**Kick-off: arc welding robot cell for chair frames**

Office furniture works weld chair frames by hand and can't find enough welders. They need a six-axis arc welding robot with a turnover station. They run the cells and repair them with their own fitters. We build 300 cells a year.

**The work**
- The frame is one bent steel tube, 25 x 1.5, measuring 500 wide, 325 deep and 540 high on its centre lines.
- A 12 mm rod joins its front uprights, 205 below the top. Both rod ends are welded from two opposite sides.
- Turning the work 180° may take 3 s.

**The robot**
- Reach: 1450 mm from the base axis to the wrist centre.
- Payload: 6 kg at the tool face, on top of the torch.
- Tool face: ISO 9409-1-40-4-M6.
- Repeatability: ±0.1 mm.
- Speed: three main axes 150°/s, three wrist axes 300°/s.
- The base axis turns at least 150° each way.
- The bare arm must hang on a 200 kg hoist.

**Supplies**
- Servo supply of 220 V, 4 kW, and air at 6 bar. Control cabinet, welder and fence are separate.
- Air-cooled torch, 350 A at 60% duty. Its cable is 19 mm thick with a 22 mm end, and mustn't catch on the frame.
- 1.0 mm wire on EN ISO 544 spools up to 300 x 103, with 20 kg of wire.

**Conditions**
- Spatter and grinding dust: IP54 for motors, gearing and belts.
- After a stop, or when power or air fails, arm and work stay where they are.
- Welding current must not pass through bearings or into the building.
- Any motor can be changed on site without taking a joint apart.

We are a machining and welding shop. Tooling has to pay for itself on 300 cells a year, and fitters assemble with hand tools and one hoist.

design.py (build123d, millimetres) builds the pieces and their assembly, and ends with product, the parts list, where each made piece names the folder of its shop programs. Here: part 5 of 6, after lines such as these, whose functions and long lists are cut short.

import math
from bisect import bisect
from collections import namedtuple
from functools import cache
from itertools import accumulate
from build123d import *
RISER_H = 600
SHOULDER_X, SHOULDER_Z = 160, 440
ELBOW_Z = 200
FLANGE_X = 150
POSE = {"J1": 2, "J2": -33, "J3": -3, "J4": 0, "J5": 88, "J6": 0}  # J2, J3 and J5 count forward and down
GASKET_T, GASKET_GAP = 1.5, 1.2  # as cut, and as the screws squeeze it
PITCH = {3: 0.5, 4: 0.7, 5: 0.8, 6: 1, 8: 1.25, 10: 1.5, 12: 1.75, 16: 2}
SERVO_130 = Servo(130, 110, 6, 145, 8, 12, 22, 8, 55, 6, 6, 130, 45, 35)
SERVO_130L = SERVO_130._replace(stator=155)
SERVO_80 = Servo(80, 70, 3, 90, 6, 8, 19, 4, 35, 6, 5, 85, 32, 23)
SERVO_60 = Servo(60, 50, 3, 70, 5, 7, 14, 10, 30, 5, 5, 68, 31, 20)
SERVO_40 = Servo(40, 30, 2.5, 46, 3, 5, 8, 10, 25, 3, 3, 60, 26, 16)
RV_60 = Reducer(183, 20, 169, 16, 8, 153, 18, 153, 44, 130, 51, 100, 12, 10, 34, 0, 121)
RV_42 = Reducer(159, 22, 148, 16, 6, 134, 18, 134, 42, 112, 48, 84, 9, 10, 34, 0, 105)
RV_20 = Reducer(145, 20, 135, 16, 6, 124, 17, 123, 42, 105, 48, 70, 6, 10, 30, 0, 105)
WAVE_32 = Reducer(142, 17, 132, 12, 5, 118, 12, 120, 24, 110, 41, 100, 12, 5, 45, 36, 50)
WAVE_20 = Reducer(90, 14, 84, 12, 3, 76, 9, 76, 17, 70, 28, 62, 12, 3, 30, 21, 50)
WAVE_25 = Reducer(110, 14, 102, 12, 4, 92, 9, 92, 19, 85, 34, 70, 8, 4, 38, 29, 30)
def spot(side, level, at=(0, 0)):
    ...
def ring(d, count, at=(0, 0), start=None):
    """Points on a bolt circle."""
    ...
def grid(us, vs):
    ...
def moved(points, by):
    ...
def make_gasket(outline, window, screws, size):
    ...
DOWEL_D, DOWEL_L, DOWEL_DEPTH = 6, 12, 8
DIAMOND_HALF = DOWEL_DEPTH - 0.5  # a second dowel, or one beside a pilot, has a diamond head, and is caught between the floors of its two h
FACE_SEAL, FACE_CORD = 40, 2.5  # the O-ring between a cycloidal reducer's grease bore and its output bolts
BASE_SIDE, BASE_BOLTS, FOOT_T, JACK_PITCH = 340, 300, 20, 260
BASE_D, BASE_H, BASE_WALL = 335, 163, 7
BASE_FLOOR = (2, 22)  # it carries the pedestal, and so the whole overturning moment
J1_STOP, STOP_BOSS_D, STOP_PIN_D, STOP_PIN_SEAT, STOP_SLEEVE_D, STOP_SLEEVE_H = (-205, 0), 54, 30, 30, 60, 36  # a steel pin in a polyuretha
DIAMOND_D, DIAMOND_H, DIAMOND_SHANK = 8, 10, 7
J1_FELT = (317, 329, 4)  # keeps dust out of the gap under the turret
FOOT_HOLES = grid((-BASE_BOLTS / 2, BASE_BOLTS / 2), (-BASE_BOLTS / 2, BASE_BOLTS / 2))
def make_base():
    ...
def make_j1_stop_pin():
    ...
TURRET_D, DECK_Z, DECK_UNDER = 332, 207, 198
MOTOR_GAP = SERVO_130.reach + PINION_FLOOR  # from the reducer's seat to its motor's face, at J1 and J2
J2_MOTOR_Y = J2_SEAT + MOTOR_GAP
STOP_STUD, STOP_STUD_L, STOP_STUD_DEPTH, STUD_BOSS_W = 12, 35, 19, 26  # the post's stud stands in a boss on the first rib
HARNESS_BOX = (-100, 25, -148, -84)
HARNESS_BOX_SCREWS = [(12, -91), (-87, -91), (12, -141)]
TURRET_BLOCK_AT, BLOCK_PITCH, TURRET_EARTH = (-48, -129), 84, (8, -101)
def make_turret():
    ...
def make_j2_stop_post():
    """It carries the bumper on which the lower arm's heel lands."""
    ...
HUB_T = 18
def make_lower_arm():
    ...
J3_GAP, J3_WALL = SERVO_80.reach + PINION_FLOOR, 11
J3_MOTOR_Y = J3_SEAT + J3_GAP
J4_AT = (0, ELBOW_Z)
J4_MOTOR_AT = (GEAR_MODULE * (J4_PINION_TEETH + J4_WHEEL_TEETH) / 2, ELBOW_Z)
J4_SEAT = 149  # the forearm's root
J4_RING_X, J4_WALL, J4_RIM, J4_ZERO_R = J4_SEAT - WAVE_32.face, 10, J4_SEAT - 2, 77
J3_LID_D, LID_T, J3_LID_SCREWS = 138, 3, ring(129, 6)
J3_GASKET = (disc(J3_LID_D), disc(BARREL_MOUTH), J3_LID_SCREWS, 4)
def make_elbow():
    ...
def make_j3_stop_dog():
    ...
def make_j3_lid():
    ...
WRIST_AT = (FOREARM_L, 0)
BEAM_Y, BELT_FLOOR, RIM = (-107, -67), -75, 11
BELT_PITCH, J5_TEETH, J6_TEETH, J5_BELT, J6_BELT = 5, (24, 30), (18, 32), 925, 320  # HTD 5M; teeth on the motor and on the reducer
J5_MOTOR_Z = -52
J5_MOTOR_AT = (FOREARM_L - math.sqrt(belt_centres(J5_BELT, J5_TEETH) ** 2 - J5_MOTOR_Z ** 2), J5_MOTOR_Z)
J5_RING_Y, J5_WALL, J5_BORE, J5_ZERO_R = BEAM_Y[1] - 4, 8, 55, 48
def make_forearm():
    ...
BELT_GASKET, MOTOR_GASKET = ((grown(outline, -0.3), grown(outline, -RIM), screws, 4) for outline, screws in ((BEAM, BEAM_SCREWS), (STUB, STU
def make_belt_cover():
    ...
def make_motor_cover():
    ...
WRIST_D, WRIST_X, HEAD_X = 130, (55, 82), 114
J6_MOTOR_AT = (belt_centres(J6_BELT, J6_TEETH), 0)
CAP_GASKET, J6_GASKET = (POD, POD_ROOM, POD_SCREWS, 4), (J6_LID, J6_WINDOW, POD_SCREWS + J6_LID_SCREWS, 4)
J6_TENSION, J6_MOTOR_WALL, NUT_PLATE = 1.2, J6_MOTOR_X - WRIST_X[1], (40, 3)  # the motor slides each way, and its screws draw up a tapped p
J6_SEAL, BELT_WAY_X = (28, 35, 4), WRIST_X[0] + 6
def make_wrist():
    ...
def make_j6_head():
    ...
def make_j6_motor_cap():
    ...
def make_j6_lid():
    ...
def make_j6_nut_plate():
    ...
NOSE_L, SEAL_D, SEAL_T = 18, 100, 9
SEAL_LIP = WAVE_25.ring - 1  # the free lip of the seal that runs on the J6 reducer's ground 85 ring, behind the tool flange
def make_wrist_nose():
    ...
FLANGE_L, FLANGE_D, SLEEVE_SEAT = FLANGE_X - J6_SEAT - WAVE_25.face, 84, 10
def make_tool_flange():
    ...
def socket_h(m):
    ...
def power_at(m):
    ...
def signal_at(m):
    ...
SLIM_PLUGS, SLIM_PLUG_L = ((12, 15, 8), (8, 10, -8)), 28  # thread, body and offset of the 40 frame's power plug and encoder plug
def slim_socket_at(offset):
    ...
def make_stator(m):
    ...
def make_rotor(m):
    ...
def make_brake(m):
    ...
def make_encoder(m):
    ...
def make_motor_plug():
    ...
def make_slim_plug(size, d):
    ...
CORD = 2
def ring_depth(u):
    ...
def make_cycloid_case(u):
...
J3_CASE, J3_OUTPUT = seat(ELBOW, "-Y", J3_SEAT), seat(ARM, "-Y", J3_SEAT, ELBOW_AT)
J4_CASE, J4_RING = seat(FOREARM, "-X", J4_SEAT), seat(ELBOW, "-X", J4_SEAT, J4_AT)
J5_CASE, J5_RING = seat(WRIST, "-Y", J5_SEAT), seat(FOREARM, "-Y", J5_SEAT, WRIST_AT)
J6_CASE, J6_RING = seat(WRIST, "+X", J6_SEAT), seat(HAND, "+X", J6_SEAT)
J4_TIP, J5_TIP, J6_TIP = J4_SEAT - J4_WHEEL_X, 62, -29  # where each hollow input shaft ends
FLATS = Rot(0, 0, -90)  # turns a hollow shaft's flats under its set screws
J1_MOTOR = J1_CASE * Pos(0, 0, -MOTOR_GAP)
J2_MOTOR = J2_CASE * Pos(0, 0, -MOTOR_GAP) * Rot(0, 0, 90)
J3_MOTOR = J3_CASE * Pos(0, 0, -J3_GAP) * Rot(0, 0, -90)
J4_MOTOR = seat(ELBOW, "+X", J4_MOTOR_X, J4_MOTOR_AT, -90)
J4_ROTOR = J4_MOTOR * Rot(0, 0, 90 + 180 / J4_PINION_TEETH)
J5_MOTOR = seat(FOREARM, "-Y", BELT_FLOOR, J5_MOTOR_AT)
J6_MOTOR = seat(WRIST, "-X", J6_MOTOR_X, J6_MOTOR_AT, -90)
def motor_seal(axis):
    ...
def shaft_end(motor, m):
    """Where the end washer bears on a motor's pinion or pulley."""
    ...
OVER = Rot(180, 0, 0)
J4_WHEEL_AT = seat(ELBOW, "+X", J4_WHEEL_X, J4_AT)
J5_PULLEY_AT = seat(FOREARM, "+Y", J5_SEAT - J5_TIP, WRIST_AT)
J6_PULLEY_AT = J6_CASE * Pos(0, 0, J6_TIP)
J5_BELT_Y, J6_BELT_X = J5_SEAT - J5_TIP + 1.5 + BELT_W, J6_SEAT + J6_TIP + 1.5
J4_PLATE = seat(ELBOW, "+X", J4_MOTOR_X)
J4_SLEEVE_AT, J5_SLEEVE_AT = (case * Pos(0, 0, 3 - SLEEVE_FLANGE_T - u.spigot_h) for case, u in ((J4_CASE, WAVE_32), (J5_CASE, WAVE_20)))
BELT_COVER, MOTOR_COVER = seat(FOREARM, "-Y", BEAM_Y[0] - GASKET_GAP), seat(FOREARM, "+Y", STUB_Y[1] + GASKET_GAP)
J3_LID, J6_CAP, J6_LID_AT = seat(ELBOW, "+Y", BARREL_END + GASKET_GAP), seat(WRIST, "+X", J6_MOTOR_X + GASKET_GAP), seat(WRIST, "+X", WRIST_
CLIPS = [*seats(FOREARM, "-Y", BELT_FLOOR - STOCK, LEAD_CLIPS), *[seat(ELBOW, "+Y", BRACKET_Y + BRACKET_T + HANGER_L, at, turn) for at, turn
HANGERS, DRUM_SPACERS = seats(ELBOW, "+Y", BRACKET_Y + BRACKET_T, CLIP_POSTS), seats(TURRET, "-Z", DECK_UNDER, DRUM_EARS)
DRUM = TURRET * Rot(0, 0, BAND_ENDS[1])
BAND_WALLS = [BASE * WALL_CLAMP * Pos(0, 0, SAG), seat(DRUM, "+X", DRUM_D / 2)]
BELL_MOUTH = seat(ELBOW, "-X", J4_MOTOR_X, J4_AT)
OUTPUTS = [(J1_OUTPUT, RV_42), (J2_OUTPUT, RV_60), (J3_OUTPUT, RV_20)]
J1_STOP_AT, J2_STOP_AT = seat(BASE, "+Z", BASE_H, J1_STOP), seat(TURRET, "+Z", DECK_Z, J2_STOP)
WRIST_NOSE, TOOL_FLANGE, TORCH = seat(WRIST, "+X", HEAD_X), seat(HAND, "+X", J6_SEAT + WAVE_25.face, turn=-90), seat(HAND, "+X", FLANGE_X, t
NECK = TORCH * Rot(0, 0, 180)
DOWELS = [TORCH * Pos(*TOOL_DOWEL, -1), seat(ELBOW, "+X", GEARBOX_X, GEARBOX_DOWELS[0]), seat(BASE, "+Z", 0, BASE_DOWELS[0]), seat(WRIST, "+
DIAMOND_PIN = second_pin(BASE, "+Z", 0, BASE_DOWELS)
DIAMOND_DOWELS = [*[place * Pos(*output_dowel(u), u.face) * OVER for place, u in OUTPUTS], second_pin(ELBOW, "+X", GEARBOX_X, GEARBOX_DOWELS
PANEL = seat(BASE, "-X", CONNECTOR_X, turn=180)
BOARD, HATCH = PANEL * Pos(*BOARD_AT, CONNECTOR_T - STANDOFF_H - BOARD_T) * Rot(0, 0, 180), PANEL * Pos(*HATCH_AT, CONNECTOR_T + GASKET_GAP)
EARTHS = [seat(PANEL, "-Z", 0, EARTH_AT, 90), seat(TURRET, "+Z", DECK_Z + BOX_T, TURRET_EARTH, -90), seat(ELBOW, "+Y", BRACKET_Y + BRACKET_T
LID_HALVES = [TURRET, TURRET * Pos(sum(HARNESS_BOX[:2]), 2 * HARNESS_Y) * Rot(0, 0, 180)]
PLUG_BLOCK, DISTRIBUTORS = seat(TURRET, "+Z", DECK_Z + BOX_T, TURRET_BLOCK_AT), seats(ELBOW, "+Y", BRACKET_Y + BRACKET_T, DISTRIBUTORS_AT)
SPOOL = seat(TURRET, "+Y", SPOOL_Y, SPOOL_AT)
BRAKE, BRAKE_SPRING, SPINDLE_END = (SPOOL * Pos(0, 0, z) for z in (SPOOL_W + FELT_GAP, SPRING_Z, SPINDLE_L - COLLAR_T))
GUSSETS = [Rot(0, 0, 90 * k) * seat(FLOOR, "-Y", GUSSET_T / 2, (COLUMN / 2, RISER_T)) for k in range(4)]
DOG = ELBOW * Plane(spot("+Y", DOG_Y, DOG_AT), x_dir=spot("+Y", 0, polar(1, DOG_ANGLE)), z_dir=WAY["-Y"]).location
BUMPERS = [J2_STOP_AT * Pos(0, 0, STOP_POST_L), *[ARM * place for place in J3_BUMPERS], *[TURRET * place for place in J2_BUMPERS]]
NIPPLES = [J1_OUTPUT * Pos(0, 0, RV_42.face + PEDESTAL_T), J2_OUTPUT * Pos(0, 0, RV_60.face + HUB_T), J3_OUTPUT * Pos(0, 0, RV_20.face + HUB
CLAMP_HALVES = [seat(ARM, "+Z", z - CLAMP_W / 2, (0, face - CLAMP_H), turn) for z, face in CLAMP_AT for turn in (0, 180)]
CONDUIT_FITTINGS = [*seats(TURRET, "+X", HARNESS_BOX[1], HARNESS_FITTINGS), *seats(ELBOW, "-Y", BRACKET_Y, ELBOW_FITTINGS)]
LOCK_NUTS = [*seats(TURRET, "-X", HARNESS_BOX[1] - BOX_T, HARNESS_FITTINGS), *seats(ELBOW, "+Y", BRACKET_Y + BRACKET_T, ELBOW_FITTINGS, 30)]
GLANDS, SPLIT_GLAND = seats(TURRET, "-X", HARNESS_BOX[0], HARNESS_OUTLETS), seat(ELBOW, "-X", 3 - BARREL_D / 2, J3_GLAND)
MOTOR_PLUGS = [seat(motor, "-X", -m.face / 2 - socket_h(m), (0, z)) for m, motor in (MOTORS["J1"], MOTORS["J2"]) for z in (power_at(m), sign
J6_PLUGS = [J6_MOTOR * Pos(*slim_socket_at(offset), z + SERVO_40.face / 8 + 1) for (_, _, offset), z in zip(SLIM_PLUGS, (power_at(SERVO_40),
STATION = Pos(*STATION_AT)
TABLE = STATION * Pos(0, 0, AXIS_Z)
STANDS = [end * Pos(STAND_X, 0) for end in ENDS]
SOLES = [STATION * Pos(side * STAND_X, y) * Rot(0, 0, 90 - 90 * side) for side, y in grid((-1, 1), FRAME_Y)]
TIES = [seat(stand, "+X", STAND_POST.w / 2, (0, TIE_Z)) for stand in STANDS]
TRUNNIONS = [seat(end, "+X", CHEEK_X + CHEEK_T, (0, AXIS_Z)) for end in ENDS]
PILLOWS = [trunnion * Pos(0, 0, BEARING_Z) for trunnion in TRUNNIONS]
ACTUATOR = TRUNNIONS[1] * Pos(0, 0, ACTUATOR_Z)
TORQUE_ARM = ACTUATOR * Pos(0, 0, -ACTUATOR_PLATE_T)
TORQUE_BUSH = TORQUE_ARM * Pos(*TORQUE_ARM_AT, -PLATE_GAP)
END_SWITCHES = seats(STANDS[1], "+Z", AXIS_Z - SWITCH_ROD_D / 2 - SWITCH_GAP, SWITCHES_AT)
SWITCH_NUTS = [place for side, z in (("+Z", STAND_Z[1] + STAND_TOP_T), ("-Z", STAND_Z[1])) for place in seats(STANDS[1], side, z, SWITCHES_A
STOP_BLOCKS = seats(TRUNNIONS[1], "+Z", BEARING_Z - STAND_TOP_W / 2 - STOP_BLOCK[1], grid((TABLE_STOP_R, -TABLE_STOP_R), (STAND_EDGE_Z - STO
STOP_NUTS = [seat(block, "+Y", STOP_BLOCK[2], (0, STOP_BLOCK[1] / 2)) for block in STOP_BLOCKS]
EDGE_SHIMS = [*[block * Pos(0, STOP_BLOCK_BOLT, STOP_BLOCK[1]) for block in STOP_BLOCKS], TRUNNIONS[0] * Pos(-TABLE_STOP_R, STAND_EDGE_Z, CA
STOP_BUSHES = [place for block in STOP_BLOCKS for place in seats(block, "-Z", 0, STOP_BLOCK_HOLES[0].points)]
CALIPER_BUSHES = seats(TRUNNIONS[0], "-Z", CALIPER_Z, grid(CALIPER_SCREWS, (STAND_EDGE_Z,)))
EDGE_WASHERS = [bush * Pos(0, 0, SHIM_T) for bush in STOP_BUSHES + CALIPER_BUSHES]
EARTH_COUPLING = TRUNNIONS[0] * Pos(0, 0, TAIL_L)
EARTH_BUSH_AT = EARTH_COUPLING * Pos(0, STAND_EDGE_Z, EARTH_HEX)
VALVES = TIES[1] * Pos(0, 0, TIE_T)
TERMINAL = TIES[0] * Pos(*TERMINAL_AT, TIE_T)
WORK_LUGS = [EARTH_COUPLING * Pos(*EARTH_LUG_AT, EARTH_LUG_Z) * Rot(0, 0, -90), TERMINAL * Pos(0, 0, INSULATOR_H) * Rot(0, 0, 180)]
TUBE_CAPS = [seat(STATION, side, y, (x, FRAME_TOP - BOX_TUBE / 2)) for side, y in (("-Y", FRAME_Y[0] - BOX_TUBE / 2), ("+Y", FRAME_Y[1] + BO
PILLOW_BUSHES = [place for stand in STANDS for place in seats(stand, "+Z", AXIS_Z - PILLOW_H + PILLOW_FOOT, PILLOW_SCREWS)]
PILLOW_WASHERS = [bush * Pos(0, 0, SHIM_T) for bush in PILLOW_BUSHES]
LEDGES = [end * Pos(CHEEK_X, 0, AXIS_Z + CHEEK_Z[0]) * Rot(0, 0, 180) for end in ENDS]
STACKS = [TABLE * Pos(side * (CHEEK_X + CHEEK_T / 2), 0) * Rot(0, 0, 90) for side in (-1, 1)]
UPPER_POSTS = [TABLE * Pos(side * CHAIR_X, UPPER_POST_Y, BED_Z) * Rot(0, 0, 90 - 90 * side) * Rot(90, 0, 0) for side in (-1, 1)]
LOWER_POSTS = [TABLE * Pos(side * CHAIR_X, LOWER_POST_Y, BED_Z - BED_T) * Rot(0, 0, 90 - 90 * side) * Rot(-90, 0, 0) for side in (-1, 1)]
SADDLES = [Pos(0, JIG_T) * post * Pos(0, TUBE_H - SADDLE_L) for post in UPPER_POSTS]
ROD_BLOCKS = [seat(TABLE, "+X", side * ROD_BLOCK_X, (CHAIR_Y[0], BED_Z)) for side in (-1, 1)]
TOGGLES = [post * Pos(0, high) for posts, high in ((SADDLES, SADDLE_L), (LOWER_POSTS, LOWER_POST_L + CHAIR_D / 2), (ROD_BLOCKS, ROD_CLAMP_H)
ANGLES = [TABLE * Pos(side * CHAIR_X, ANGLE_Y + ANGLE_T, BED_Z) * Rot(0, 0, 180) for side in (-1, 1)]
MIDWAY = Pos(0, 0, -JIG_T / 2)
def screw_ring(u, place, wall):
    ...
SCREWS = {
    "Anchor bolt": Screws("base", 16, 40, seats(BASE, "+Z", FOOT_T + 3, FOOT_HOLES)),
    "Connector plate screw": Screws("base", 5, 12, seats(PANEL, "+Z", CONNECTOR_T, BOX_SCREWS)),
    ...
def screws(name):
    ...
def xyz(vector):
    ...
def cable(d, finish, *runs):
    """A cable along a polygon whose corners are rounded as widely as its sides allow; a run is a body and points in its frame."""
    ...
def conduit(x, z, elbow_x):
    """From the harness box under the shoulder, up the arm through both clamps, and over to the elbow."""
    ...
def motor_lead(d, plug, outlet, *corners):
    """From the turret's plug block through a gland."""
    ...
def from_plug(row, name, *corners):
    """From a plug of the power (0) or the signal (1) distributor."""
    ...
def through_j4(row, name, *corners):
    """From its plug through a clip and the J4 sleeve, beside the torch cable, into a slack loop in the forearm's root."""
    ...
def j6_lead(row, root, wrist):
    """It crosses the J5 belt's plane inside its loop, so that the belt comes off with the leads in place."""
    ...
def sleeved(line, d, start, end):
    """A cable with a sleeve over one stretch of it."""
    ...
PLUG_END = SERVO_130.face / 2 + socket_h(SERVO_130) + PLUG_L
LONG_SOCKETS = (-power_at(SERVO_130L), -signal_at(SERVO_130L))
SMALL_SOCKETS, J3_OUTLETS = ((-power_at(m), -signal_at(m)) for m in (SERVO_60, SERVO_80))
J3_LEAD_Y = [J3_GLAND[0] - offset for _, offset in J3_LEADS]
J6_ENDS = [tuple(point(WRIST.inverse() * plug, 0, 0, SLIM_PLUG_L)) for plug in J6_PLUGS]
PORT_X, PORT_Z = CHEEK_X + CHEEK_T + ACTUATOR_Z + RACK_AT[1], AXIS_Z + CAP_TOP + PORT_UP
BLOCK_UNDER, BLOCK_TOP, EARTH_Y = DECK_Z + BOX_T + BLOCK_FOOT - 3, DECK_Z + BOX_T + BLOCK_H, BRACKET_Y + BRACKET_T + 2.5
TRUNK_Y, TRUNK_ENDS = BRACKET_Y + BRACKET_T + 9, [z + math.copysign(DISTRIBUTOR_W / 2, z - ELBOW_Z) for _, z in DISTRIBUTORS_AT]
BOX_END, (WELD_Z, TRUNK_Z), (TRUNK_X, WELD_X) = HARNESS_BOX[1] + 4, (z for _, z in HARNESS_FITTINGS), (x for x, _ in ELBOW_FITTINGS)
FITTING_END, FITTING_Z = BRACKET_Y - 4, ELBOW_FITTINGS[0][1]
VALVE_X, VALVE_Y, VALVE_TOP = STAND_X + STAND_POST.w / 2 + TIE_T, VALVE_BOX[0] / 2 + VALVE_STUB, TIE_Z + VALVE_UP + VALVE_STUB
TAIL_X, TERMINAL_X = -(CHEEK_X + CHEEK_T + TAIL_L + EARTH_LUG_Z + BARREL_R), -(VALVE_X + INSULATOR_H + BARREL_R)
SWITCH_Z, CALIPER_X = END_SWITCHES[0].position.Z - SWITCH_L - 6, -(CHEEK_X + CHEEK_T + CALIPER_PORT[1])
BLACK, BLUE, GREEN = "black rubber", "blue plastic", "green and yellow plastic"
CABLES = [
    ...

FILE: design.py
    *[motor_lead(d, plug, outlet, (6 * d - 231, *outlet), (7 * d - 216, 154 - 5 * d, 240), (SHOULDER_X - 60, 154 - 5 * d, 240), (SHOULDER_X, J2_MOTOR_Y + y, 250), (SHOULDER_X, J2_MOTOR_Y + y, SHOULDER_Z - PLUG_END))
      for d, plug, outlet, y in zip((9, 7), ((-64, -117), (-76, -130)), HARNESS_OUTLETS[::2][::-1], LONG_SOCKETS)],
    *[cable(d, BLACK, ("turret", (x, TURRET_BLOCK_AT[1], BLOCK_TOP), (x, HARNESS_Y, TRUNK_Z + up), (12, HARNESS_Y, TRUNK_Z + up), (BOX_END, HARNESS_Y, TRUNK_Z + up))) for d, x, up in ((12, -42, 5.5), (10, -22, -6.2))],
    conduit(-CONDUIT_PITCH / 2, HARNESS_FITTINGS[1][1], ELBOW_FITTINGS[0][0]),
    conduit(CONDUIT_PITCH / 2, HARNESS_FITTINGS[0][1], ELBOW_FITTINGS[1][0]),
    cable(12, BLACK, ("elbow", (TRUNK_X + 5.5, FITTING_END, FITTING_Z), (TRUNK_X + 5.5, 1, FITTING_Z), (31, -46, 217), (36, TRUNK_Y, 131), (-40, TRUNK_Y, 131), (-40, TRUNK_Y, TRUNK_ENDS[0]))),
    cable(10, BLACK, ("elbow", (TRUNK_X - 6.2, FITTING_END, FITTING_Z), (TRUNK_X - 6.2, BRACKET_Y + 12, FITTING_Z), (TRUNK_X - 6.2, -8, FITTING_Z), (-20, TRUNK_Y, 251), (-20, TRUNK_Y, TRUNK_ENDS[1]))),
    cable(7, BLACK, from_plug(0, "J3", (-55, -10, 172), (-60, 20, 90), *[(x, J3_LEAD_Y[0], 0) for x in (-160, -96, -51)], (-44, 44, 49), (-11, J3_MOTOR_Y + J3_OUTLETS[0], 46))),
    cable(6, BLACK, from_plug(1, "J3", (-44, 20, 221), (-44, 21, 195), (-44, 22, 150), (-52, 40, 80), *[(x, J3_LEAD_Y[1], 0) for x in (-160, -96, -58)], (-46, 80, 46), (-11, J3_MOTOR_Y + J3_OUTLETS[1], 46))),
    cable(6, BLACK, from_plug(0, "J4", (-36, 20, 177), (-12, 20, 236), (J4_MOTOR_X - SMALL_SOCKETS[0], J4_MOTOR_AT[0] - 8.5, ELBOW_Z + 36))),
    cable(6, BLACK, from_plug(1, "J4", (-30, -24, 221), (-34, 4, 236), (J4_MOTOR_X - SMALL_SOCKETS[1], J4_MOTOR_AT[0] - 8.5, ELBOW_Z + 36))),
    cable(WRIST_LEAD_D, BLACK, *through_j4(0, "J5", 191, (180, 50, -45), (180, 8, -82), (J5_MOTOR_AT[0] - 40, BELT_FLOOR + SMALL_SOCKETS[0], J5_MOTOR_Z))),
    cable(WRIST_LEAD_D, BLACK, *through_j4(1, "J5", 172, (202, -13, 7), (187, 13, -33), (J5_MOTOR_AT[0] - 40, BELT_FLOOR + SMALL_SOCKETS[1], J5_MOTOR_Z))),
    j6_lead(0, [183, (175, -36, -68), (198, -58, -34), -45], [(0, -52, -4), (-7, -24, -2), (65, -28, -35), (70, -14, -50), (67, 20, -45), (67, 48, -33), (72, *J6_ENDS[0][1:]), J6_ENDS[0]]),
    j6_lead(1, [188, (214, -20, -10), -29], [(-1, -52, 4), (-1, -28, 2), (75, -29, -33), (76, -13, -44), (76, 20, -45), (78, 59, -31), (67, *J6_ENDS[1][1:]), J6_ENDS[1]]),
    cable(7, BLACK, from_plug(1, "feeder", (-56, -14, 228), (-52, *FEEDER_PLUG), (FEEDER_X[1] + INLET_L, *FEEDER_PLUG))),
    cable(5, BLACK, ("elbow", tuple(spot("+Y", FEEDER_Y[1] + SIDE_PLUG_L, SIDE_PLUG)), tuple(spot("+Y", 240, SIDE_PLUG)), (FEEDER_X[0], 265, 30), tuple(spot("+Y", FEEDER_Y[1], SIDE_LEAD)))),
    *[cable(11, BLACK, ("elbow", (WELD_X + 1, FITTING_END, FITTING_Z + up), (WELD_X + 1, BRACKET_Y + 14, FITTING_Z + up), (WELD_X + 1, FEEDER_STUD[0], FITTING_Z + up),
                        (-25, FEEDER_STUD[0], FEEDER_STUD[1] + up), (FEEDER_X[1] + INLET_L, FEEDER_STUD[0], FEEDER_STUD[1] + up))) for up in (-5.5, 5.5)],
    cable(HOSE_D, BLUE, ("elbow", (WELD_X - 7.5, FITTING_END, FITTING_Z), (WELD_X - 7.5, BRACKET_Y + 14, FITTING_Z), (WELD_X - 7.5, FEEDER_GAS[0], FITTING_Z), (35, FEEDER_GAS[0], FITTING_Z - 13), (-25, *FEEDER_GAS),
                         (FEEDER_X[1] + INLET_L, *FEEDER_GAS))),
    *sleeved(cable(TORCH_CABLE_D, BLACK, ("elbow", (TORCH_SOCKET_X, 0, ELBOW_Z), (-10, 0, ELBOW_Z), (25, 4.5, ELBOW_Z), (J4_MOTOR_X - 8, 4.5, ELBOW_Z)),
                   ("forearm", (J4_SEAT + WAVE_32.spigot_h + 1, 4.5, 0), (203, 4.5, 0), (310, 42, 156), (480, 40, 152)), ("wrist", (-98, 0, 0), (WRIST_X[0] - 25, 0, 0), (FLANGE_X + SENSOR_BACK - FERRULE_L, 0, 0))), 24, 7, -1),
    *sleeved(cable(10, BLUE, ("turret", (*WIRE_GUIDE, POST_TOP + POST_T / 2 + FITTING_L), (*WIRE_GUIDE, 700), (-400, 420, 700), (-640, 380, 360), (-850, 100, 150), (-920, -80, 490)),
                   ("elbow", (WIRE_INLET_X - 260, 70, ELBOW_Z + 30), (WIRE_INLET_X - 110, 0, ELBOW_Z), (WIRE_INLET_X, 0, ELBOW_Z))), 14, 0, 2),
    *[cable(10, BLUE, ("station", (PORT_X + PORT_OUT, y, PORT_Z), (PORT_X + 85, y, PORT_Z), (PORT_X + 70, y, AXIS_Z - 60), (VALVE_X + x, port, AXIS_Z - 100), (VALVE_X + x, port, VALVE_TOP)))
      for (y, _), (port, x) in zip(ACTUATOR_PORTS, VALVE_PORTS)],
    *[cable(8, "white plastic", ("station", (VALVE_X + x, VALVE_Y, TIE_Z + z), (VALVE_X + x, VALVE_Y + 60, TIE_Z + z), (VALVE_X + x + 170, VALVE_Y + 130, TIE_Z - 170), (VALVE_X + x, VALVE_Y + 160, 300), (VALVE_X + x, VALVE_Y + 160, 4), (VALVE_X + x, VALVE_Y + 260, 4)))
      for z, x in VALVE_INLETS],
    *[cable(3, BLACK, ("station", (STAND_X + u, y, SWITCH_Z), (STAND_X + u, y, SWITCH_Z - 25), (VALVE_X + x, gland, VALVE_TOP + 25), (VALVE_X + x, gland, VALVE_TOP))) for (u, y), (gland, x) in zip(SWITCHES_AT, SWITCH_GLANDS)],
    cable(HOSE_D, BLACK, ("station", (VALVE_X + BRAKE_PORT[1], BRAKE_PORT[0], VALVE_TOP - VALVE_BOX[1] - 2 * VALVE_STUB), (VALVE_X + 40, BRAKE_PORT[0], 425), (VALVE_X + 60, 215, 345), (560, 206, 310), (-500, 200, 310), (CALIPER_X, 200, 400),
                          (CALIPER_X - 30, 104, 480), (CALIPER_X - 30, 104, 830), (CALIPER_X, 190, AXIS_Z), (CALIPER_X, -CALIPER_PORT[0], AXIS_Z))),
    cable(16, BLACK, ("station", (TAIL_X, -EARTH_LUG_AT[0], AXIS_Z - WORK_LUG_L), (TAIL_X, -EARTH_LUG_AT[0], 820), (TAIL_X - 90, 60, 520), (TERMINAL_X, 230, 520), (TERMINAL_X, 230, TIE_Z + TERMINAL_AT[1]),
                      (TERMINAL_X, WORK_LUG_L - TERMINAL_AT[0], TIE_Z + TERMINAL_AT[1]))),
]


# ---------------------------------------------------------------- the welding program
def move(seconds, *angles, **others):
    return {"move": dict(zip(POSE, angles)) | others, "seconds": seconds}


def weld(number, *angles):
    """One stretch of a bead, with the wire running."""
    return move(0.4, *angles, **{"wire feed": 110 * number, "spool": 17 * number}) | {"steady": True}


HOME = (0,) * len(POSE)
SHOW = [
    # The cross rod's right end, from above
    move(0.9, -18.2, 50, 24.6, 75.9, -32.8, -80), move(0.3, -12.1, 52.4, 29.1, 84.1, -41.6, -80),
    weld(1, -13.7, 59.4, 19.1, 74.6, -32, -84), weld(2, -14.7, 67.9, 6.9, 67.2, -21.4, -88), move(0.3, -20, 63.2, 5.2, 66, -16.2, -90),
    # Its left end
    move(0.4, -2, 40, -12, 0, -11, 0), move(0.4, 16, 63.2, 5.2, -66, -16.2, 90), move(0.3, 10.7, 67.9, 6.9, -67.2, -21.4, 88),
    weld(3, 9.7, 59.4, 19.1, -74.6, -32, 84), weld(4, 8.1, 52.4, 29.1, -84.1, -41.6, 80), move(0.3, 14.2, 50, 24.6, -75.9, -32.8, 80), move(0.7, *HOME),
    # The fixture turns over for the other side
    move(2, turnover=TURNOVER[1]),
]


if __name__ == "__main__":
    assembly = Compound(children=[
        make_riser_foot(),  # Riser foot-1
        Pos(0, 0, RISER_T) * make_riser_column(),  # Riser column-1
        *[place * make_gusset(*GUSSET, GUSSET_T) for place in GUSSETS],  # Riser gusset
        Pos(0, 0, RISER_H - RISER_TOP_T) * make_riser_top(),  # Riser top-1
        BASE * make_base(),  # Base-1
        *[place * make_ring(17, 30, 3) for place in seats(BASE, "+Z", FOOT_T, FOOT_HOLES)],  # Anchor washer
        BASE * Pos(0, 0, BASE_H) * make_ring(*J1_FELT),  # J1 felt-1
        J1_STOP_AT * make_j1_stop_pin(),  # J1 stop pin-1
        J1_STOP_AT * make_ring(STOP_PIN_D, STOP_SLEEVE_D, STOP_SLEEVE_H),  # J1 stop sleeve-1
        BASE * Pos(0, 0, BASE_FLOOR[1]) * make_glide_ring(),  # Glide ring-1
        *[seat(wall, "+X", -BAND_CLAMP_T / 2) * make_band_clamp() for wall in BAND_WALLS],  # Band clamp
        DRUM * make_band_drum(),  # Band drum-1
        TURRET * Pos(0, 0, DRUM_TOP) * make_drum_flange(),  # Drum flange-1
        *[place * make_spacer(5, DRUM_SPACER_L) for place in DRUM_SPACERS],  # Drum spacer
        *[place * make_spacer(4, HANGER_L) for place in HANGERS],  # Clamp spacer
        PANEL * Pos(0, 0, -GASKET_GAP) * make_gasket(*CONNECTOR_GASKET),  # Connector gasket-1
        PANEL * make_connector_plate(),  # Connector plate-1
        *[place * make_heavy_socket() for place in seats(PANEL, "+Z", CONNECTOR_T, SOCKETS)],  # Heavy socket
        PANEL * Pos(*WELD_INLET, CONNECTOR_T) * make_weld_socket(),  # Weld socket-1
        PANEL * Pos(*WELD_INLET) * OVER * make_lock_nut(20),  # Weld socket nut-1
        PANEL * Pos(*GAS_INLET, CONNECTOR_T) * make_hose_fitting(),  # Hose fitting-1
        PANEL * Pos(*GAS_INLET) * OVER * make_lock_nut(UNION_D),  # Gas inlet nut-1
        *[place * make_standoff() for place in seats(PANEL, "-Z", CONNECTOR_T, moved(BOARD_HOLES, BOARD_AT))],  # Standoff
        *[place * make_earth_lug() for place in EARTHS],  # Earth lug
        *[place * Pos(0, 0, LUG_T) * make_ring(*SERRATED) for place in EARTHS],  # Earth washer
        BOARD * make_battery_board(),  # Battery board-1
        HATCH * Pos(0, 0, -GASKET_GAP) * make_gasket(*HATCH_GASKET),  # Battery lid gasket-1
        HATCH * make_battery_lid(),  # Battery lid-1
        TURRET * make_turret(),  # Turret-1
        J2_STOP_AT * Pos(0, 0, STOP_STUD_L / 2) * make_rod(STOP_STUD, STOP_STUD_L),  # J2 stop stud-1
        J2_STOP_AT * make_j2_stop_post(),  # J2 stop post-1
        ARM * make_lower_arm(),  # Lower arm-1
        ELBOW * make_elbow(),  # Elbow-1
        DOG * make_j3_stop_dog(),  # J3 stop dog-1
        J3_LID * make_j3_lid(),  # J3 lid-1

        J3_LID * Pos(0, 0, -GASKET_GAP) * make_gasket(*J3_GASKET),  # J3 lid gasket-1
        FOREARM * make_forearm(),  # Forearm-1
        BELT_COVER * make_belt_cover(),  # Belt cover-1
        BELT_COVER * Pos(0, 0, -GASKET_GAP) * make_gasket(*BELT_GASKET),  # Belt cover gasket-1
        MOTOR_COVER * make_motor_cover(),  # Motor cover-1
        MOTOR_COVER * Pos(0, 0, GASKET_T - GASKET_GAP) * OVER * make_gasket(*MOTOR_GASKET),  # Motor cover gasket-1
        WRIST * make_wrist(),  # Wrist-1
        WRIST * make_j6_head(),  # J6 head-1
        J6_CAP * make_j6_motor_cap(),  # J6 motor cap-1
        J6_CAP * Pos(0, 0, -GASKET_GAP) * make_gasket(*CAP_GASKET),  # J6 cap gasket-1
        J6_LID_AT * make_j6_lid(),  # J6 lid-1
        J6_LID_AT * Pos(0, 0, LID_T + GASKET_GAP - GASKET_T) * make_gasket(*J6_GASKET),  # J6 lid gasket-1
        WRIST_NOSE * make_wrist_nose(),  # Wrist nose-1
        WRIST_NOSE * Pos(0, 0, 3) * make_ring(SEAL_LIP, SEAL_D, SEAL_T),  # Flange seal-1
        TOOL_FLANGE * make_tool_flange(),  # Tool flange-1
        *[place * make_bumper() for place in BUMPERS],  # Bumper
        *[place * make_nipple() for place in NIPPLES],  # Grease nipple
        *[place * Pos(0, 0, u.face + 0.4 * FACE_CORD) * make_face_seal(FACE_SEAL, FACE_CORD) for place, u in OUTPUTS],  # Output O-ring
        screw_ring(RV_60, J2_OUTPUT, HUB_T),  # J2 screw ring-1
        screw_ring(RV_20, J3_OUTPUT, HUB_T),  # J3 screw ring-1
        screw_ring(WAVE_32, J4_RING, J4_WALL),  # J4 screw ring-1
        screw_ring(WAVE_20, J5_RING, J5_WALL),  # J5 screw ring-1

        J1_CASE * make_cycloid_case(RV_42),  # Reducer 42 case-1
        J1_OUTPUT * make_cycloid_output(RV_42),  # Reducer 42 output-1
        J1_CASE * make_input_pinion(RV_42, SERVO_130, MOTOR_GAP),  # Reducer 42 pinion-1
        J1_CASE * Pos(0, 0, -4) * make_o_ring(RV_42.spigot, CORD),  # Reducer 42 O-ring-1
        J1_MOTOR * make_stator(SERVO_130),  # Motor 130 stator-1
        J1_MOTOR * make_rotor(SERVO_130),  # Motor 130 rotor-1
        J1_MOTOR * make_brake(SERVO_130),  # Motor 130 brake-1
        J1_MOTOR * make_encoder(SERVO_130),  # Motor 130 encoder-1
        J2_CASE * make_cycloid_case(RV_60),  # Reducer 60 case-1
        J2_OUTPUT * make_cycloid_output(RV_60),  # Reducer 60 output-1
        J2_CASE * Rot(0, 0, 90) * make_input_pinion(RV_60, SERVO_130L, MOTOR_GAP),  # Reducer 60 pinion-1
        J2_CASE * Pos(0, 0, -4) * make_o_ring(RV_60.spigot, CORD),  # Reducer 60 O-ring-1
        J2_MOTOR * make_stator(SERVO_130L),  # Motor 130L stator-1
        J2_MOTOR * make_rotor(SERVO_130L),  # Motor 130L rotor-1
        J2_MOTOR * make_brake(SERVO_130L),  # Motor 130L brake-1
        J2_MOTOR * make_encoder(SERVO_130L),  # Motor 130L encoder-1
        *[motor_seal(axis) for axis in ("J1", "J2")],  # Motor 130 O-ring
        *[place * make_motor_plug() for place in MOTOR_PLUGS],  # Motor plug
        J3_CASE * make_cycloid_case(RV_20),  # Reducer 20 case-1
        J3_OUTPUT * make_cycloid_output(RV_20),  # Reducer 20 output-1
        J3_CASE * Rot(0, 0, -90) * make_input_pinion(RV_20, SERVO_80, J3_GAP),  # Reducer 20 pinion-1
        J3_CASE * Pos(0, 0, -4) * make_o_ring(RV_20.spigot, CORD),  # Reducer 20 O-ring-1
        J3_MOTOR * make_stator(SERVO_80),  # Motor 80 stator-1
        J3_MOTOR * make_rotor(SERVO_80),  # Motor 80 rotor-1
        J3_MOTOR * make_brake(SERVO_80),  # Motor 80 brake-1
        J3_MOTOR * make_encoder(SERVO_80),  # Motor 80 encoder-1
        motor_seal("J3"),  # Motor 80 O-ring-1
        *[place * make_gland() for place in GLANDS],  # Gland
        SPLIT_GLAND * make_split_gland(),  # Split gland-1
        *[place * make_stator(SERVO_60) for place in (J4_MOTOR, J5_MOTOR)],  # Motor 60 stator
        *[place * make_rotor(SERVO_60) for place in (J4_ROTOR, J5_MOTOR)],  # Motor 60 rotor
        *[place * make_brake(SERVO_60) for place in (J4_MOTOR, J5_MOTOR)],  # Motor 60 brake
        *[place * make_encoder(SERVO_60) for place in (J4_MOTOR, J5_MOTOR)],  # Motor 60 encoder
        motor_seal("J4"),  # Motor 60 O-ring-1
        shaft_end(J4_MOTOR, SERVO_60) * make_ring(5.3, 20, END_WASHER_T),  # Motor 60 end washer-1
        J6_MOTOR * make_stator(SERVO_40),  # Motor 40 stator-1
        J6_MOTOR * make_rotor(SERVO_40),  # Motor 40 rotor-1
        J6_MOTOR * make_brake(SERVO_40),  # Motor 40 brake-1
        J6_MOTOR * make_encoder(SERVO_40),  # Motor 40 encoder-1
        shaft_end(J6_MOTOR, SERVO_40) * make_ring(*J6_BELT_KEEPER),  # J6 belt keeper-1
        J6_PLUGS[0] * make_slim_plug(*SLIM_PLUGS[0][:2]),  # J6 power plug-1
        J6_PLUGS[1] * make_slim_plug(*SLIM_PLUGS[1][:2]),  # J6 encoder plug-1

        J4_CASE * make_wave_case(WAVE_32),  # J4 flexspline-1
        J4_RING * make_wave_ring(WAVE_32),  # J4 circular spline-1
        J4_RING * FLATS * make_wave_generator(WAVE_32, J4_TIP),  # J4 wave generator-1
        J4_CASE * Pos(0, 0, -4) * make_o_ring(WAVE_32.spigot, CORD),  # J4 O-ring-1
        J4_RING * Pos(0, 0, WAVE_32.face - 2.5) * make_o_ring(WAVE_32.ring, 1.5),  # J4 seat O-ring-1
        BELL_MOUTH * make_sleeve(J4_MOUTH, J4_MOUTH_HOLES),  # Bell mouth-1
        J4_SLEEVE_AT * make_sleeve(J4_SLEEVE, J4_SLEEVE_HOLES),  # J4 sleeve-1
        J4_WHEEL_AT * make_j4_wheel(),  # J4 wheel-1
        shaft_end(J4_ROTOR, SERVO_60) * OVER * make_j4_pinion(),  # J4 pinion-1
        J4_PLATE * make_j4_motor_plate(),  # J4 motor plate-1
        J4_PLATE * Pos(*J4_AT, PLATE_T - J4_SEAL[2] - 1) * make_ring(*J4_SEAL),  # J4 seal-1
        J5_CASE * make_wave_case(WAVE_20),  # J5 flexspline-1
        J5_RING * make_wave_ring(WAVE_20),  # J5 circular spline-1
        J5_RING * FLATS * make_wave_generator(WAVE_20, J5_TIP),  # J5 wave generator-1
        J5_CASE * Pos(0, 0, -4) * make_o_ring(WAVE_20.spigot, CORD),  # J5 O-ring-1
        J5_SLEEVE_AT * make_sleeve(J5_SLEEVE, J5_SLEEVE_HOLES),  # J5 sleeve-1
        J5_PULLEY_AT * make_pulley(J5_PULLEY),  # J5 pulley-1
        shaft_end(J5_MOTOR, SERVO_60) * OVER * make_pulley(J5_MOTOR_PULLEY),  # J5 motor pulley-1
        seat(FOREARM, "-Y", J5_BELT_Y) * make_belt(J5_MOTOR_AT, WRIST_AT, J5_TEETH),  # J5 belt-1
        J5_MOTOR * make_j5_motor_plate(),  # J5 motor plate-1
        shaft_end(J5_MOTOR, SERVO_60) * make_ring(*BELT_KEEPER),  # Belt keeper-1
        J5_MOTOR * Pos(*LEAD_AT) * make_grommet(),  # Grommet-1
        *[place * make_lead_clip() for place in CLIPS],  # Lead clip
        J6_CASE * make_wave_case(WAVE_25),  # J6 flexspline-1
        J6_RING * make_wave_ring(WAVE_25),  # J6 circular spline-1
        J6_CASE * make_wave_generator(WAVE_25, J6_TIP),  # J6 wave generator-1
        J6_CASE * Pos(0, 0, -4) * make_o_ring(WAVE_25.spigot, CORD),  # J6 O-ring-1
        TOOL_FLANGE * Pos(0, 0, SLEEVE_SEAT - 3) * OVER * make_sleeve(J6_SLEEVE),  # J6 sleeve-1
        J6_PULLEY_AT * make_pulley(J6_PULLEY),  # J6 pulley-1
        shaft_end(J6_MOTOR, SERVO_40) * OVER * make_pulley(J6_MOTOR_PULLEY),  # J6 motor pulley-1
        seat(WRIST, "+X", J6_BELT_X) * make_belt(J6_MOTOR_AT, (0, 0), J6_TEETH),  # J6 belt-1
        J6_MOTOR * Pos(0, 0, J6_MOTOR_WALL) * make_j6_nut_plate(),  # J6 nut plate-1
        seat(WRIST, "-X", BELT_WAY_X) * make_ring(*J6_SEAL),  # J6 seal-1

        TURRET * make_harness_box(),  # Harness box-1
        *[place * make_harness_lid() for place in LID_HALVES],  # Harness lid
        *[place * make_spacer(5, POST_L) for place in seats(TURRET, "+Z", DECK_Z + BOX_T, HARNESS_BOX_SCREWS[1:])],  # Lid spacer
        *[place * make_lock_nut(16) for place in seats(TURRET, "+X", HARNESS_BOX[0] + BOX_T, HARNESS_OUTLETS, 30)],  # Gland nut
        TURRET * make_edge_guard(),  # Edge guard-1
        PLUG_BLOCK * make_plug_block(),  # Plug block-1
        DISTRIBUTORS[0] * make_distributor(POWER_PLUGS),  # Power distributor-1
        DISTRIBUTORS[1] * make_distributor(SIGNAL_PLUGS),  # Signal distributor-1
        *[place * make_conduit_fitting() for place in CONDUIT_FITTINGS],  # Conduit fitting
        *[place * make_lock_nut(32) for place in LOCK_NUTS],  # Conduit nut
        *[place * make_conduit_clamp() for place in CLAMP_HALVES],  # Conduit clamp
        ELBOW * make_feeder_bracket(),  # Feeder bracket-1
        ELBOW * make_elbow_hood(),  # Elbow hood-1
        ELBOW * make_feeder_case(),  # Feeder case-1
        ELBOW * make_feeder_drive(),  # Feeder drive-1
        ELBOW * Pos(ROLL_AT[0], 0, ROLL_AT[1]) * make_feed_roll(),  # Feed roll-1
        TURRET * make_spool_post(),  # Spool post-1
        SPOOL * Pos(0, 0, -COLLAR_T) * make_spindle(),  # Spindle-1
        SPOOL * make_spool(),  # Spool-1
        SPOOL * Pos(0, 0, 4) * make_ring(170, SPOOL_D - 10, SPOOL_W - 8),  # Welding wire-1
        BRAKE * OVER * make_ring(*BRAKE_FELT),  # Brake felt-1
        BRAKE * make_brake_disc(),  # Brake disc-1
        BRAKE_SPRING * make_brake_spring(),  # Brake spring-1
        SPINDLE_END * make_ring(*BRAKE_WASHER),  # Brake washer-1
        TURRET * Pos(*WIRE_GUIDE, POST_TOP + POST_T / 2) * make_wire_guide(),  # Wire guide-1
        SPINDLE_END * Pos(0, 0, STUD_L - STUD_SEAT) * make_rod(10, STUD_L),  # Brake stud-1
        SPINDLE_END * Pos(0, 0, BRAKE_WASHER[2]) * make_insert_nut(),  # Brake nut-1
        *[place * Pos(0, 0, -DOWEL_L / 2) * make_dowel() for place in DOWELS],  # Dowel
        DIAMOND_PIN * make_diamond_pin(DIAMOND_D, DIAMOND_H, DIAMOND_SHANK),  # Diamond pin-1
        *[place * make_diamond_pin(DOWEL_D, DIAMOND_HALF, DIAMOND_HALF) for place in DIAMOND_DOWELS],  # Diamond dowel
        TORCH * make_torch_bracket(),  # Torch bracket-1
        TORCH * make_shock_sensor(),  # Shock sensor-1
        TORCH * make_torch_swivel(),  # Torch swivel-1
        TORCH * make_torch_cable_end(),  # Torch cable end-1
        TORCH * make_torch_body(),  # Torch body-1
        TORCH * make_torch_nut(),  # Torch nut-1
        NECK * make_torch_neck(),  # Torch neck-1
        NECK * NECK_END * make_nozzle(),  # Gas nozzle-1
        NECK * NECK_END * make_contact_tip(),  # Contact tip-1

        *[place * make_frame_sole() for place in SOLES],  # Frame sole
        *[place * Pos(0, 0, SOLE_T) * make_tube(FRAME_LEG) for place in SOLES],  # Frame leg
        *[place * make_tube(FRAME_END) for place in seats(STATION, "+Y", FRAME_Y[0] - BOX_TUBE / 2, grid((-STAND_X, STAND_X), (FRAME_TOP - BOX_TUBE / 2,)))],  # Frame end
        *[place * make_tube(FRAME_RAIL) for place in seats(STATION, "+X", -FRAME_RAIL.length / 2, grid(FRAME_Y, (FRAME_TOP - BOX_TUBE / 2,)))],  # Frame rail
        *[place * make_tube_cap() for place in TUBE_CAPS],  # Tube cap
        *[stand * Pos(0, 0, FRAME_TOP) * make_stand_pad() for stand in STANDS],  # Stand pad
        *[stand * Pos(0, 0, FRAME_TOP + PAD_T) * make_stand_foot() for stand in STANDS],  # Stand foot
        *[stand * Pos(0, side * POST_PITCH / 2, STAND_Z[0]) * make_tube(STAND_POST) for stand in STANDS for side in (-1, 1)],  # Stand post
        *[seat(stand, "+Y", -STAND_RUNG.length / 2, (0, RUNG_Z)) * make_tube(STAND_RUNG) for stand in STANDS],  # Stand rung
        *[place * make_stand_tie() for place in TIES],  # Stand tie
        *[stand * Pos(0, 0, STAND_Z[1]) * make_stand_top() for stand in STANDS],  # Stand top
        *[place * make_pillow_housing() for place in PILLOWS],  # Pillow block housing
        *[place * make_pillow_insert() for place in PILLOWS],  # Pillow block insert
        *[stand * Pos(0, 0, STAND_Z[1] + STAND_TOP_T) * make_pillow_shim() for stand in STANDS],  # Pillow block shim
        *[place * make_pillow_bush() for place in PILLOW_BUSHES],  # Pillow block bush
        *[place * make_ring(*PILLOW_WASHER) for place in PILLOW_WASHERS],  # Pillow block washer
        TERMINAL * make_insulator(),  # Work terminal-1
        *[place * make_work_lug() for place in WORK_LUGS],  # Work lug
        *[place * Pos(0, 0, PALM_T) * make_ring(*SPRING_WASHER) for place in WORK_LUGS],  # Work lug washer
        EARTH_COUPLING * make_earth_rotor(),  # Earth coupling rotor-1
        EARTH_COUPLING * make_earth_housing(),  # Earth coupling housing-1
        EARTH_BUSH_AT * make_rubber_bush(*EARTH_BUSH),  # Earth bush-1
        TORQUE_ARM * make_actuator_plate(),  # Actuator plate-1
        TORQUE_BUSH * make_rubber_bush(10, BUSH_D, ACTUATOR_PLATE_T + 2 * PLATE_GAP - 4),  # Torque bush-1
        *[place * make_end_switch() for place in END_SWITCHES],  # End switch
        *[place * make_switch_nut() for place in SWITCH_NUTS],  # End switch nut
        TRUNNIONS[1] * Pos(SWITCH_ROD_R, 0) * make_switch_rod(),  # Switch rod-1
        TRUNNIONS[1] * Pos(SWITCH_ROD_R, 0, SWITCH_ROD_L) * make_switch_tip(),  # Switch tip-1
        TRUNNIONS[1] * Pos(TABLE_STOP_R, 0) * make_table_stop_pin(),  # Table stop pin-1
        *[place * make_stop_block() for place in STOP_BLOCKS],  # Stop block
        *[place * make_nut(10) for place in STOP_NUTS],  # Stop nut
        TRUNNIONS[0] * Pos(0, 0, TRUNNION_T) * make_brake_sector(),  # Brake sector-1
        TRUNNIONS[0] * make_brake_caliper(),  # Brake caliper-1
        *[place * make_insulating_shim() for place in EDGE_SHIMS],  # Insulating shim
        *[place * make_insulating_bush(STOP_BLOCK[1]) for place in STOP_BUSHES],  # Stop block bush
        *[place * make_insulating_bush(CALIPER_FOOT) for place in CALIPER_BUSHES],  # Caliper bush
        *[place * make_ring(*EDGE_WASHER) for place in EDGE_WASHERS],  # Heavy washer
        ACTUATOR * make_actuator(),  # Actuator case-1
        ACTUATOR * make_actuator_pinion(),  # Actuator pinion-1

        VALVES * make_valve_box(),  # Valve box-1
        TRUNNIONS[0] * make_tail_trunnion(),  # Tail trunnion-1
        TRUNNIONS[1] * make_drive_trunnion(),  # Drive trunnion-1
        TRUNNIONS[1] * make_key(),  # Key-1
        *[place * Pos(0, 0, -CHEEK_T) * make_cheek() for place in TRUNNIONS],  # Cheek
        *[place * make_ledge() for place in LEDGES],  # Ledge
        TABLE * Pos(0, 0, BED_Z - BED_T) * make_bed(),  # Bed-1
        seat(TABLE, "+Y", BED_RIB_Y - BED_RIB[2] / 2, (0, BED_Z - BED_T)) * make_bed_rib(),  # Bed rib-1
        *[stack * Pos(x, 0, CHEEK_Z[2] - ROD_SEAT + ROD_L) * make_rod(ROD_D, ROD_L) for stack in STACKS for x in WEIGHT_RODS],  # Weight rod
        *[stack * Pos(0, 0, WEIGHT_Z + k * WEIGHT_T) * make_weight() for k in range(WEIGHTS) for stack in STACKS],  # Weight
        *[stack * Pos(x, 0, z) * make_nut(ROD_D) for z in (CHEEK_Z[2], WEIGHT_Z - SPANNER[ROD_D][2], WEIGHT_Z + WEIGHTS * WEIGHT_T) for stack in STACKS for x in WEIGHT_RODS],  # Weight nut
        *[place * MIDWAY * make_upper_post() for place in UPPER_POSTS],  # Upper post
        *[place * MIDWAY * make_lower_post() for place in LOWER_POSTS],  # Lower post
        *[place * MIDWAY * make_saddle() for place in SADDLES],  # Saddle
        *[place * MIDWAY * make_rod_block() for place in ROD_BLOCKS],  # Rod block
        *[place * make_angle_foot() for place in ANGLES],  # Angle foot
        *[seat(place, "-Y", ANGLE_T) * make_angle_upright() for place in ANGLES],  # Angle upright
        *[seat(place, "+X", -ANGLE_GUSSET[2] / 2, (ANGLE_T, ANGLE_T)) * make_gusset(*ANGLE_GUSSET) for place in ANGLES],  # Angle gusset
        *[seat(place, "+Y", ANGLE_T, (0, TUBE_H)) * make_copper_block() for place in ANGLES],  # Copper block
        *[seat(place, "+Y", ANGLE_T, (0, TUBE_H - REST_DROP)) * make_copper_rest() for place in ANGLES],  # Copper rest
        *[place * make_toggle_base() for place in TOGGLES],  # Toggle clamp base
        *[place * make_toggle_arm() for place in TOGGLES],  # Toggle clamp arm
        TABLE * make_chair_frame(),  # Chair frame-1
        TABLE * Pos(0, CHAIR_Y[0], CROSS_ROD_Z) * make_cross_rod(),  # Cross rod-1

        *screws("Anchor bolt"),  # Anchor bolt
        *screws("Connector plate screw"),  # Connector plate screw
        *screws("Socket screw"),  # Socket screw
        *screws("Base earth screw"),  # Base earth screw
        *screws("Turret earth screw"),  # Turret earth screw
        *screws("Elbow earth screw"),  # Elbow earth screw
        *screws("Board screw"),  # Board screw
        *screws("Battery lid screw"),  # Battery lid screw
        *screws("J1 output screw"),  # J1 output screw
        *screws("J1 case screw"),  # J1 case screw
        *screws("J1 motor screw"),  # J1 motor screw
        *screws("J1 pinion screw"),  # J1 pinion screw
        *screws("J2 output screw"),  # J2 output screw
        *screws("J2 case screw"),  # J2 case screw
        *screws("J2 motor screw"),  # J2 motor screw
        *screws("J2 pinion screw"),  # J2 pinion screw
        *screws("Turret grease plug"),  # Turret grease plug
        *screws("Turret plug"),  # Turret plug
        *screws("Glide ring screw"),  # Glide ring screw
        *screws("Wall clamp screw"),  # Wall clamp screw
        *screws("Drum clamp screw"),  # Drum clamp screw
        *screws("Drum screw"),  # Drum screw
        *screws("J3 output screw"),  # J3 output screw
        *screws("J3 case screw"),  # J3 case screw
        *screws("J3 motor screw"),  # J3 motor screw
        *screws("J3 pinion screw"),  # J3 pinion screw
        *screws("J3 lid screw"),  # J3 lid screw
        *screws("Dog screw"),  # Dog screw
        *screws("J3 grease plug"),  # J3 grease plug
        *screws("J4 ring screw"),  # J4 ring screw
        *screws("J4 case screw"),  # J4 case screw
        *screws("J4 motor screw"),  # J4 motor screw
        *screws("J4 pinion screw"),  # J4 pinion screw
        *screws("J4 set screw"),  # J4 set screw
        *screws("J4 plate screw"),  # J4 plate screw
        *screws("J4 sleeve screw"),  # J4 sleeve screw
        *screws("Bell mouth screw"),  # Bell mouth screw
        *screws("J4 grease plug"),  # J4 grease plug
        *screws("Forearm plug"),  # Forearm plug
        *screws("J5 ring screw"),  # J5 ring screw
        *screws("J5 case screw"),  # J5 case screw
        *screws("J5 motor screw"),  # J5 motor screw
        *screws("J5 pulley screw"),  # J5 pulley screw
        *screws("J5 set screw"),  # J5 set screw
        *screws("J5 plate screw"),  # J5 plate screw
        *screws("J5 sleeve screw"),  # J5 sleeve screw
        *screws("Lead clip screw"),  # Lead clip screw
        *screws("Elbow clip screw"),  # Elbow clip screw
        *screws("Belt cover screw"),  # Belt cover screw
        *screws("Motor cover screw"),  # Motor cover screw
        *screws("J6 case screw"),  # J6 case screw
        *screws("J6 motor screw"),  # J6 motor screw
        *screws("J6 pulley screw"),  # J6 pulley screw
        *screws("J6 set screw"),  # J6 set screw
        *screws("J6 cap screw"),  # J6 cap screw
        *screws("J6 lid screw"),  # J6 lid screw
        *screws("Nose screw"),  # Nose screw
        *screws("Head screw"),  # Head screw
        *screws("Flange screw"),  # Flange screw
        *screws("Torch bracket screw"),  # Torch bracket screw
        *screws("Shock sensor screw"),  # Shock sensor screw
        *screws("Harness box screw"),  # Harness box screw
        *screws("Harness lid screw"),  # Harness lid screw
        *screws("Turret block screw"),  # Turret block screw
        *screws("Elbow block screw"),  # Elbow block screw
        *screws("Clamp screw"),  # Clamp screw
        *screws("Feeder bracket screw"),  # Feeder bracket screw
        *screws("Feeder screw"),  # Feeder screw
        *screws("Hood screw"),  # Hood screw
        *screws("Spool post screw"),  # Spool post screw
        *screws("Spindle screw"),  # Spindle screw
        *screws("Stand screw"),  # Stand screw
        *screws("Pillow block screw"),  # Pillow block screw
        *screws("Bearing set screw"),  # Bearing set screw
        *screws("Actuator screw"),  # Actuator screw
        *screws("Actuator end screw"),  # Actuator end screw
        *screws("Torque arm screw"),  # Torque arm screw
        *screws("Stop block screw"),  # Stop block screw
        *screws("Stop screw"),  # Stop screw
        *screws("Stop pin screw"),  # Stop pin screw
        *screws("Switch rod screw"),  # Switch rod screw
        *screws("Switch tip screw"),  # Switch tip screw
        *screws("Caliper screw"),  # Caliper screw
        *screws("Valve box screw"),  # Valve box screw
        *screws("Insulator screw"),  # Insulator screw
        *screws("Earth bush screw"),  # Earth bush screw
        *screws("Work lug screw"),  # Work lug screw
        *screws("Tail trunnion screw"),  # Tail trunnion screw
        *screws("Drive trunnion screw"),  # Drive trunnion screw
        *screws("Bed screw"),  # Bed screw
        *screws("Bed rib screw"),  # Bed rib screw
        *screws("Upper post screw"),  # Upper post screw
        *screws("Saddle screw"),  # Saddle screw
        *screws("Lower post screw"),  # Lower post screw
        *screws("Angle screw"),  # Angle screw
        *screws("Copper block screw"),  # Copper block screw
        *screws("Toggle clamp screw"),  # Toggle clamp screw
    ])

    def copies(name, count=None):
        return [f"{name}-{k + 1}" for k in range(count or len(SCREWS[name].places))]

    def made(name, material, finish, **more):
        return {name: {"folder": name.lower().replace(" ", "_"), "material": material, "finish": finish, **more}}

    def bought(name, what, material, finish, grams, *threads, **more):
        return {name: {"bought": what, "material": material, "finish": finish, "grams": grams, **({"threads": list(threads)} if threads else {}), **more}}

    def thread(male, d, start, end, side="+Z", at=(0, 0), pitch=None):
        return {"male": male, "d": d, "pitch": pitch or PITCH[d], "from": xyz(spot(side, start, at)), "to": xyz(spot(side, end, at))}

    def ring_threads(u):
        return [thread(False, u.ring_screw, u.face, u.face - ring_depth(u), at=at) for at in ring(u.ring_circle, u.ring_count)]

    def servo(m, what, grams):
        name, rim = f"Motor {m.face}{'L' * (m == SERVO_130L)}", -m.face / 2 - socket_h(m)
        power, signal = ([thread(False, 23, rim, rim + 12, "+X", (0, z), 1)] if m.face == 130 else [] for z in (power_at(m), signal_at(m)))
        if m == SERVO_40:
            power, signal = ([thread(False, size, z + 6, z - 2, at=slim_socket_at(offset), pitch=1)] for (size, _, offset), z in zip(SLIM_PLUGS, (power_at(m), signal_at(m))))
        frame, cap = ("aluminium", "aluminium") if m.face == 130 else ("black paint", "black plastic")
        return (bought(f"{name} stator", what, "steel", frame, 0.55 * grams, *power) | bought(f"{name} rotor", what, "steel", "steel", 0.22 * grams, thread(False, m.end_screw, m.reach, m.reach - 3 * m.end_screw))
                | bought(f"{name} brake", what, "steel", frame, 0.19 * grams) | bought(f"{name} encoder", what, "aluminium", cap, 0.04 * grams, *signal))

    def cycloid(name, u, what, grams):
        return (bought(f"{name} case", what, "steel", "blackened steel", 0.45 * grams) | bought(f"{name} output", what, "steel", "steel", 0.52 * grams, *ring_threads(u))
                | bought(f"{name} pinion", what, "steel", "steel", 0.03 * grams) | o_ring(name, u.spigot, CORD))

    def strain_wave(axis, u, what, grams):
        sleeve = [thread(False, 3, 3 - u.spigot_h, 3 - u.spigot_h + SLEEVE_THREAD, at=at) for at in sleeve_screws_at(u) if u != WAVE_25]
        return (bought(f"{axis} flexspline", what, "steel", "steel", 0.4 * grams, *sleeve) | bought(f"{axis} circular spline", what, "steel", "steel", 0.4 * grams, *ring_threads(u))
                | bought(f"{axis} wave generator", what, "steel", "steel", 0.2 * grams) | o_ring(axis, u.spigot, CORD))

    def o_ring(name, d, cord):
        return {f"{name} O-ring": {"bought": f"ORING {o_ring_bore(d, cord):g}x{cord:g}"}}

    ORANGE, WHITE, YELLOW, DARK = "#f47a1e paint", "#e6e6dc paint", "#e0ac10 paint", "#26262a paint"
    S235, A356, A6061 = "mild steel S235", "aluminium A356", "aluminium 6061-T6"
    FEEDER, GUN = "robot wire feeder with 24 V 80 W gear motor, encoder and gas valve", "robot MIG torch 350 A, air-cooled"
    SPOOL_OF_WIRE = "spool of ER70S-6 welding wire 1.0 mm, 20 kg"
    SENSOR = "torch shock sensor, 24 V break contact, with endless rotary inlet"
    ROTARY, TOGGLE = "pneumatic rack rotary actuator, bore 80, 184 degrees, hollow shaft, with adjustable end cushions and a meter-out speed control on each port", "toggle clamp 2 kN, locking past centre"
    COUPLING = "rotary earth coupling 400 A with spring-loaded contact faces, M16 stud"
    pieces = {}
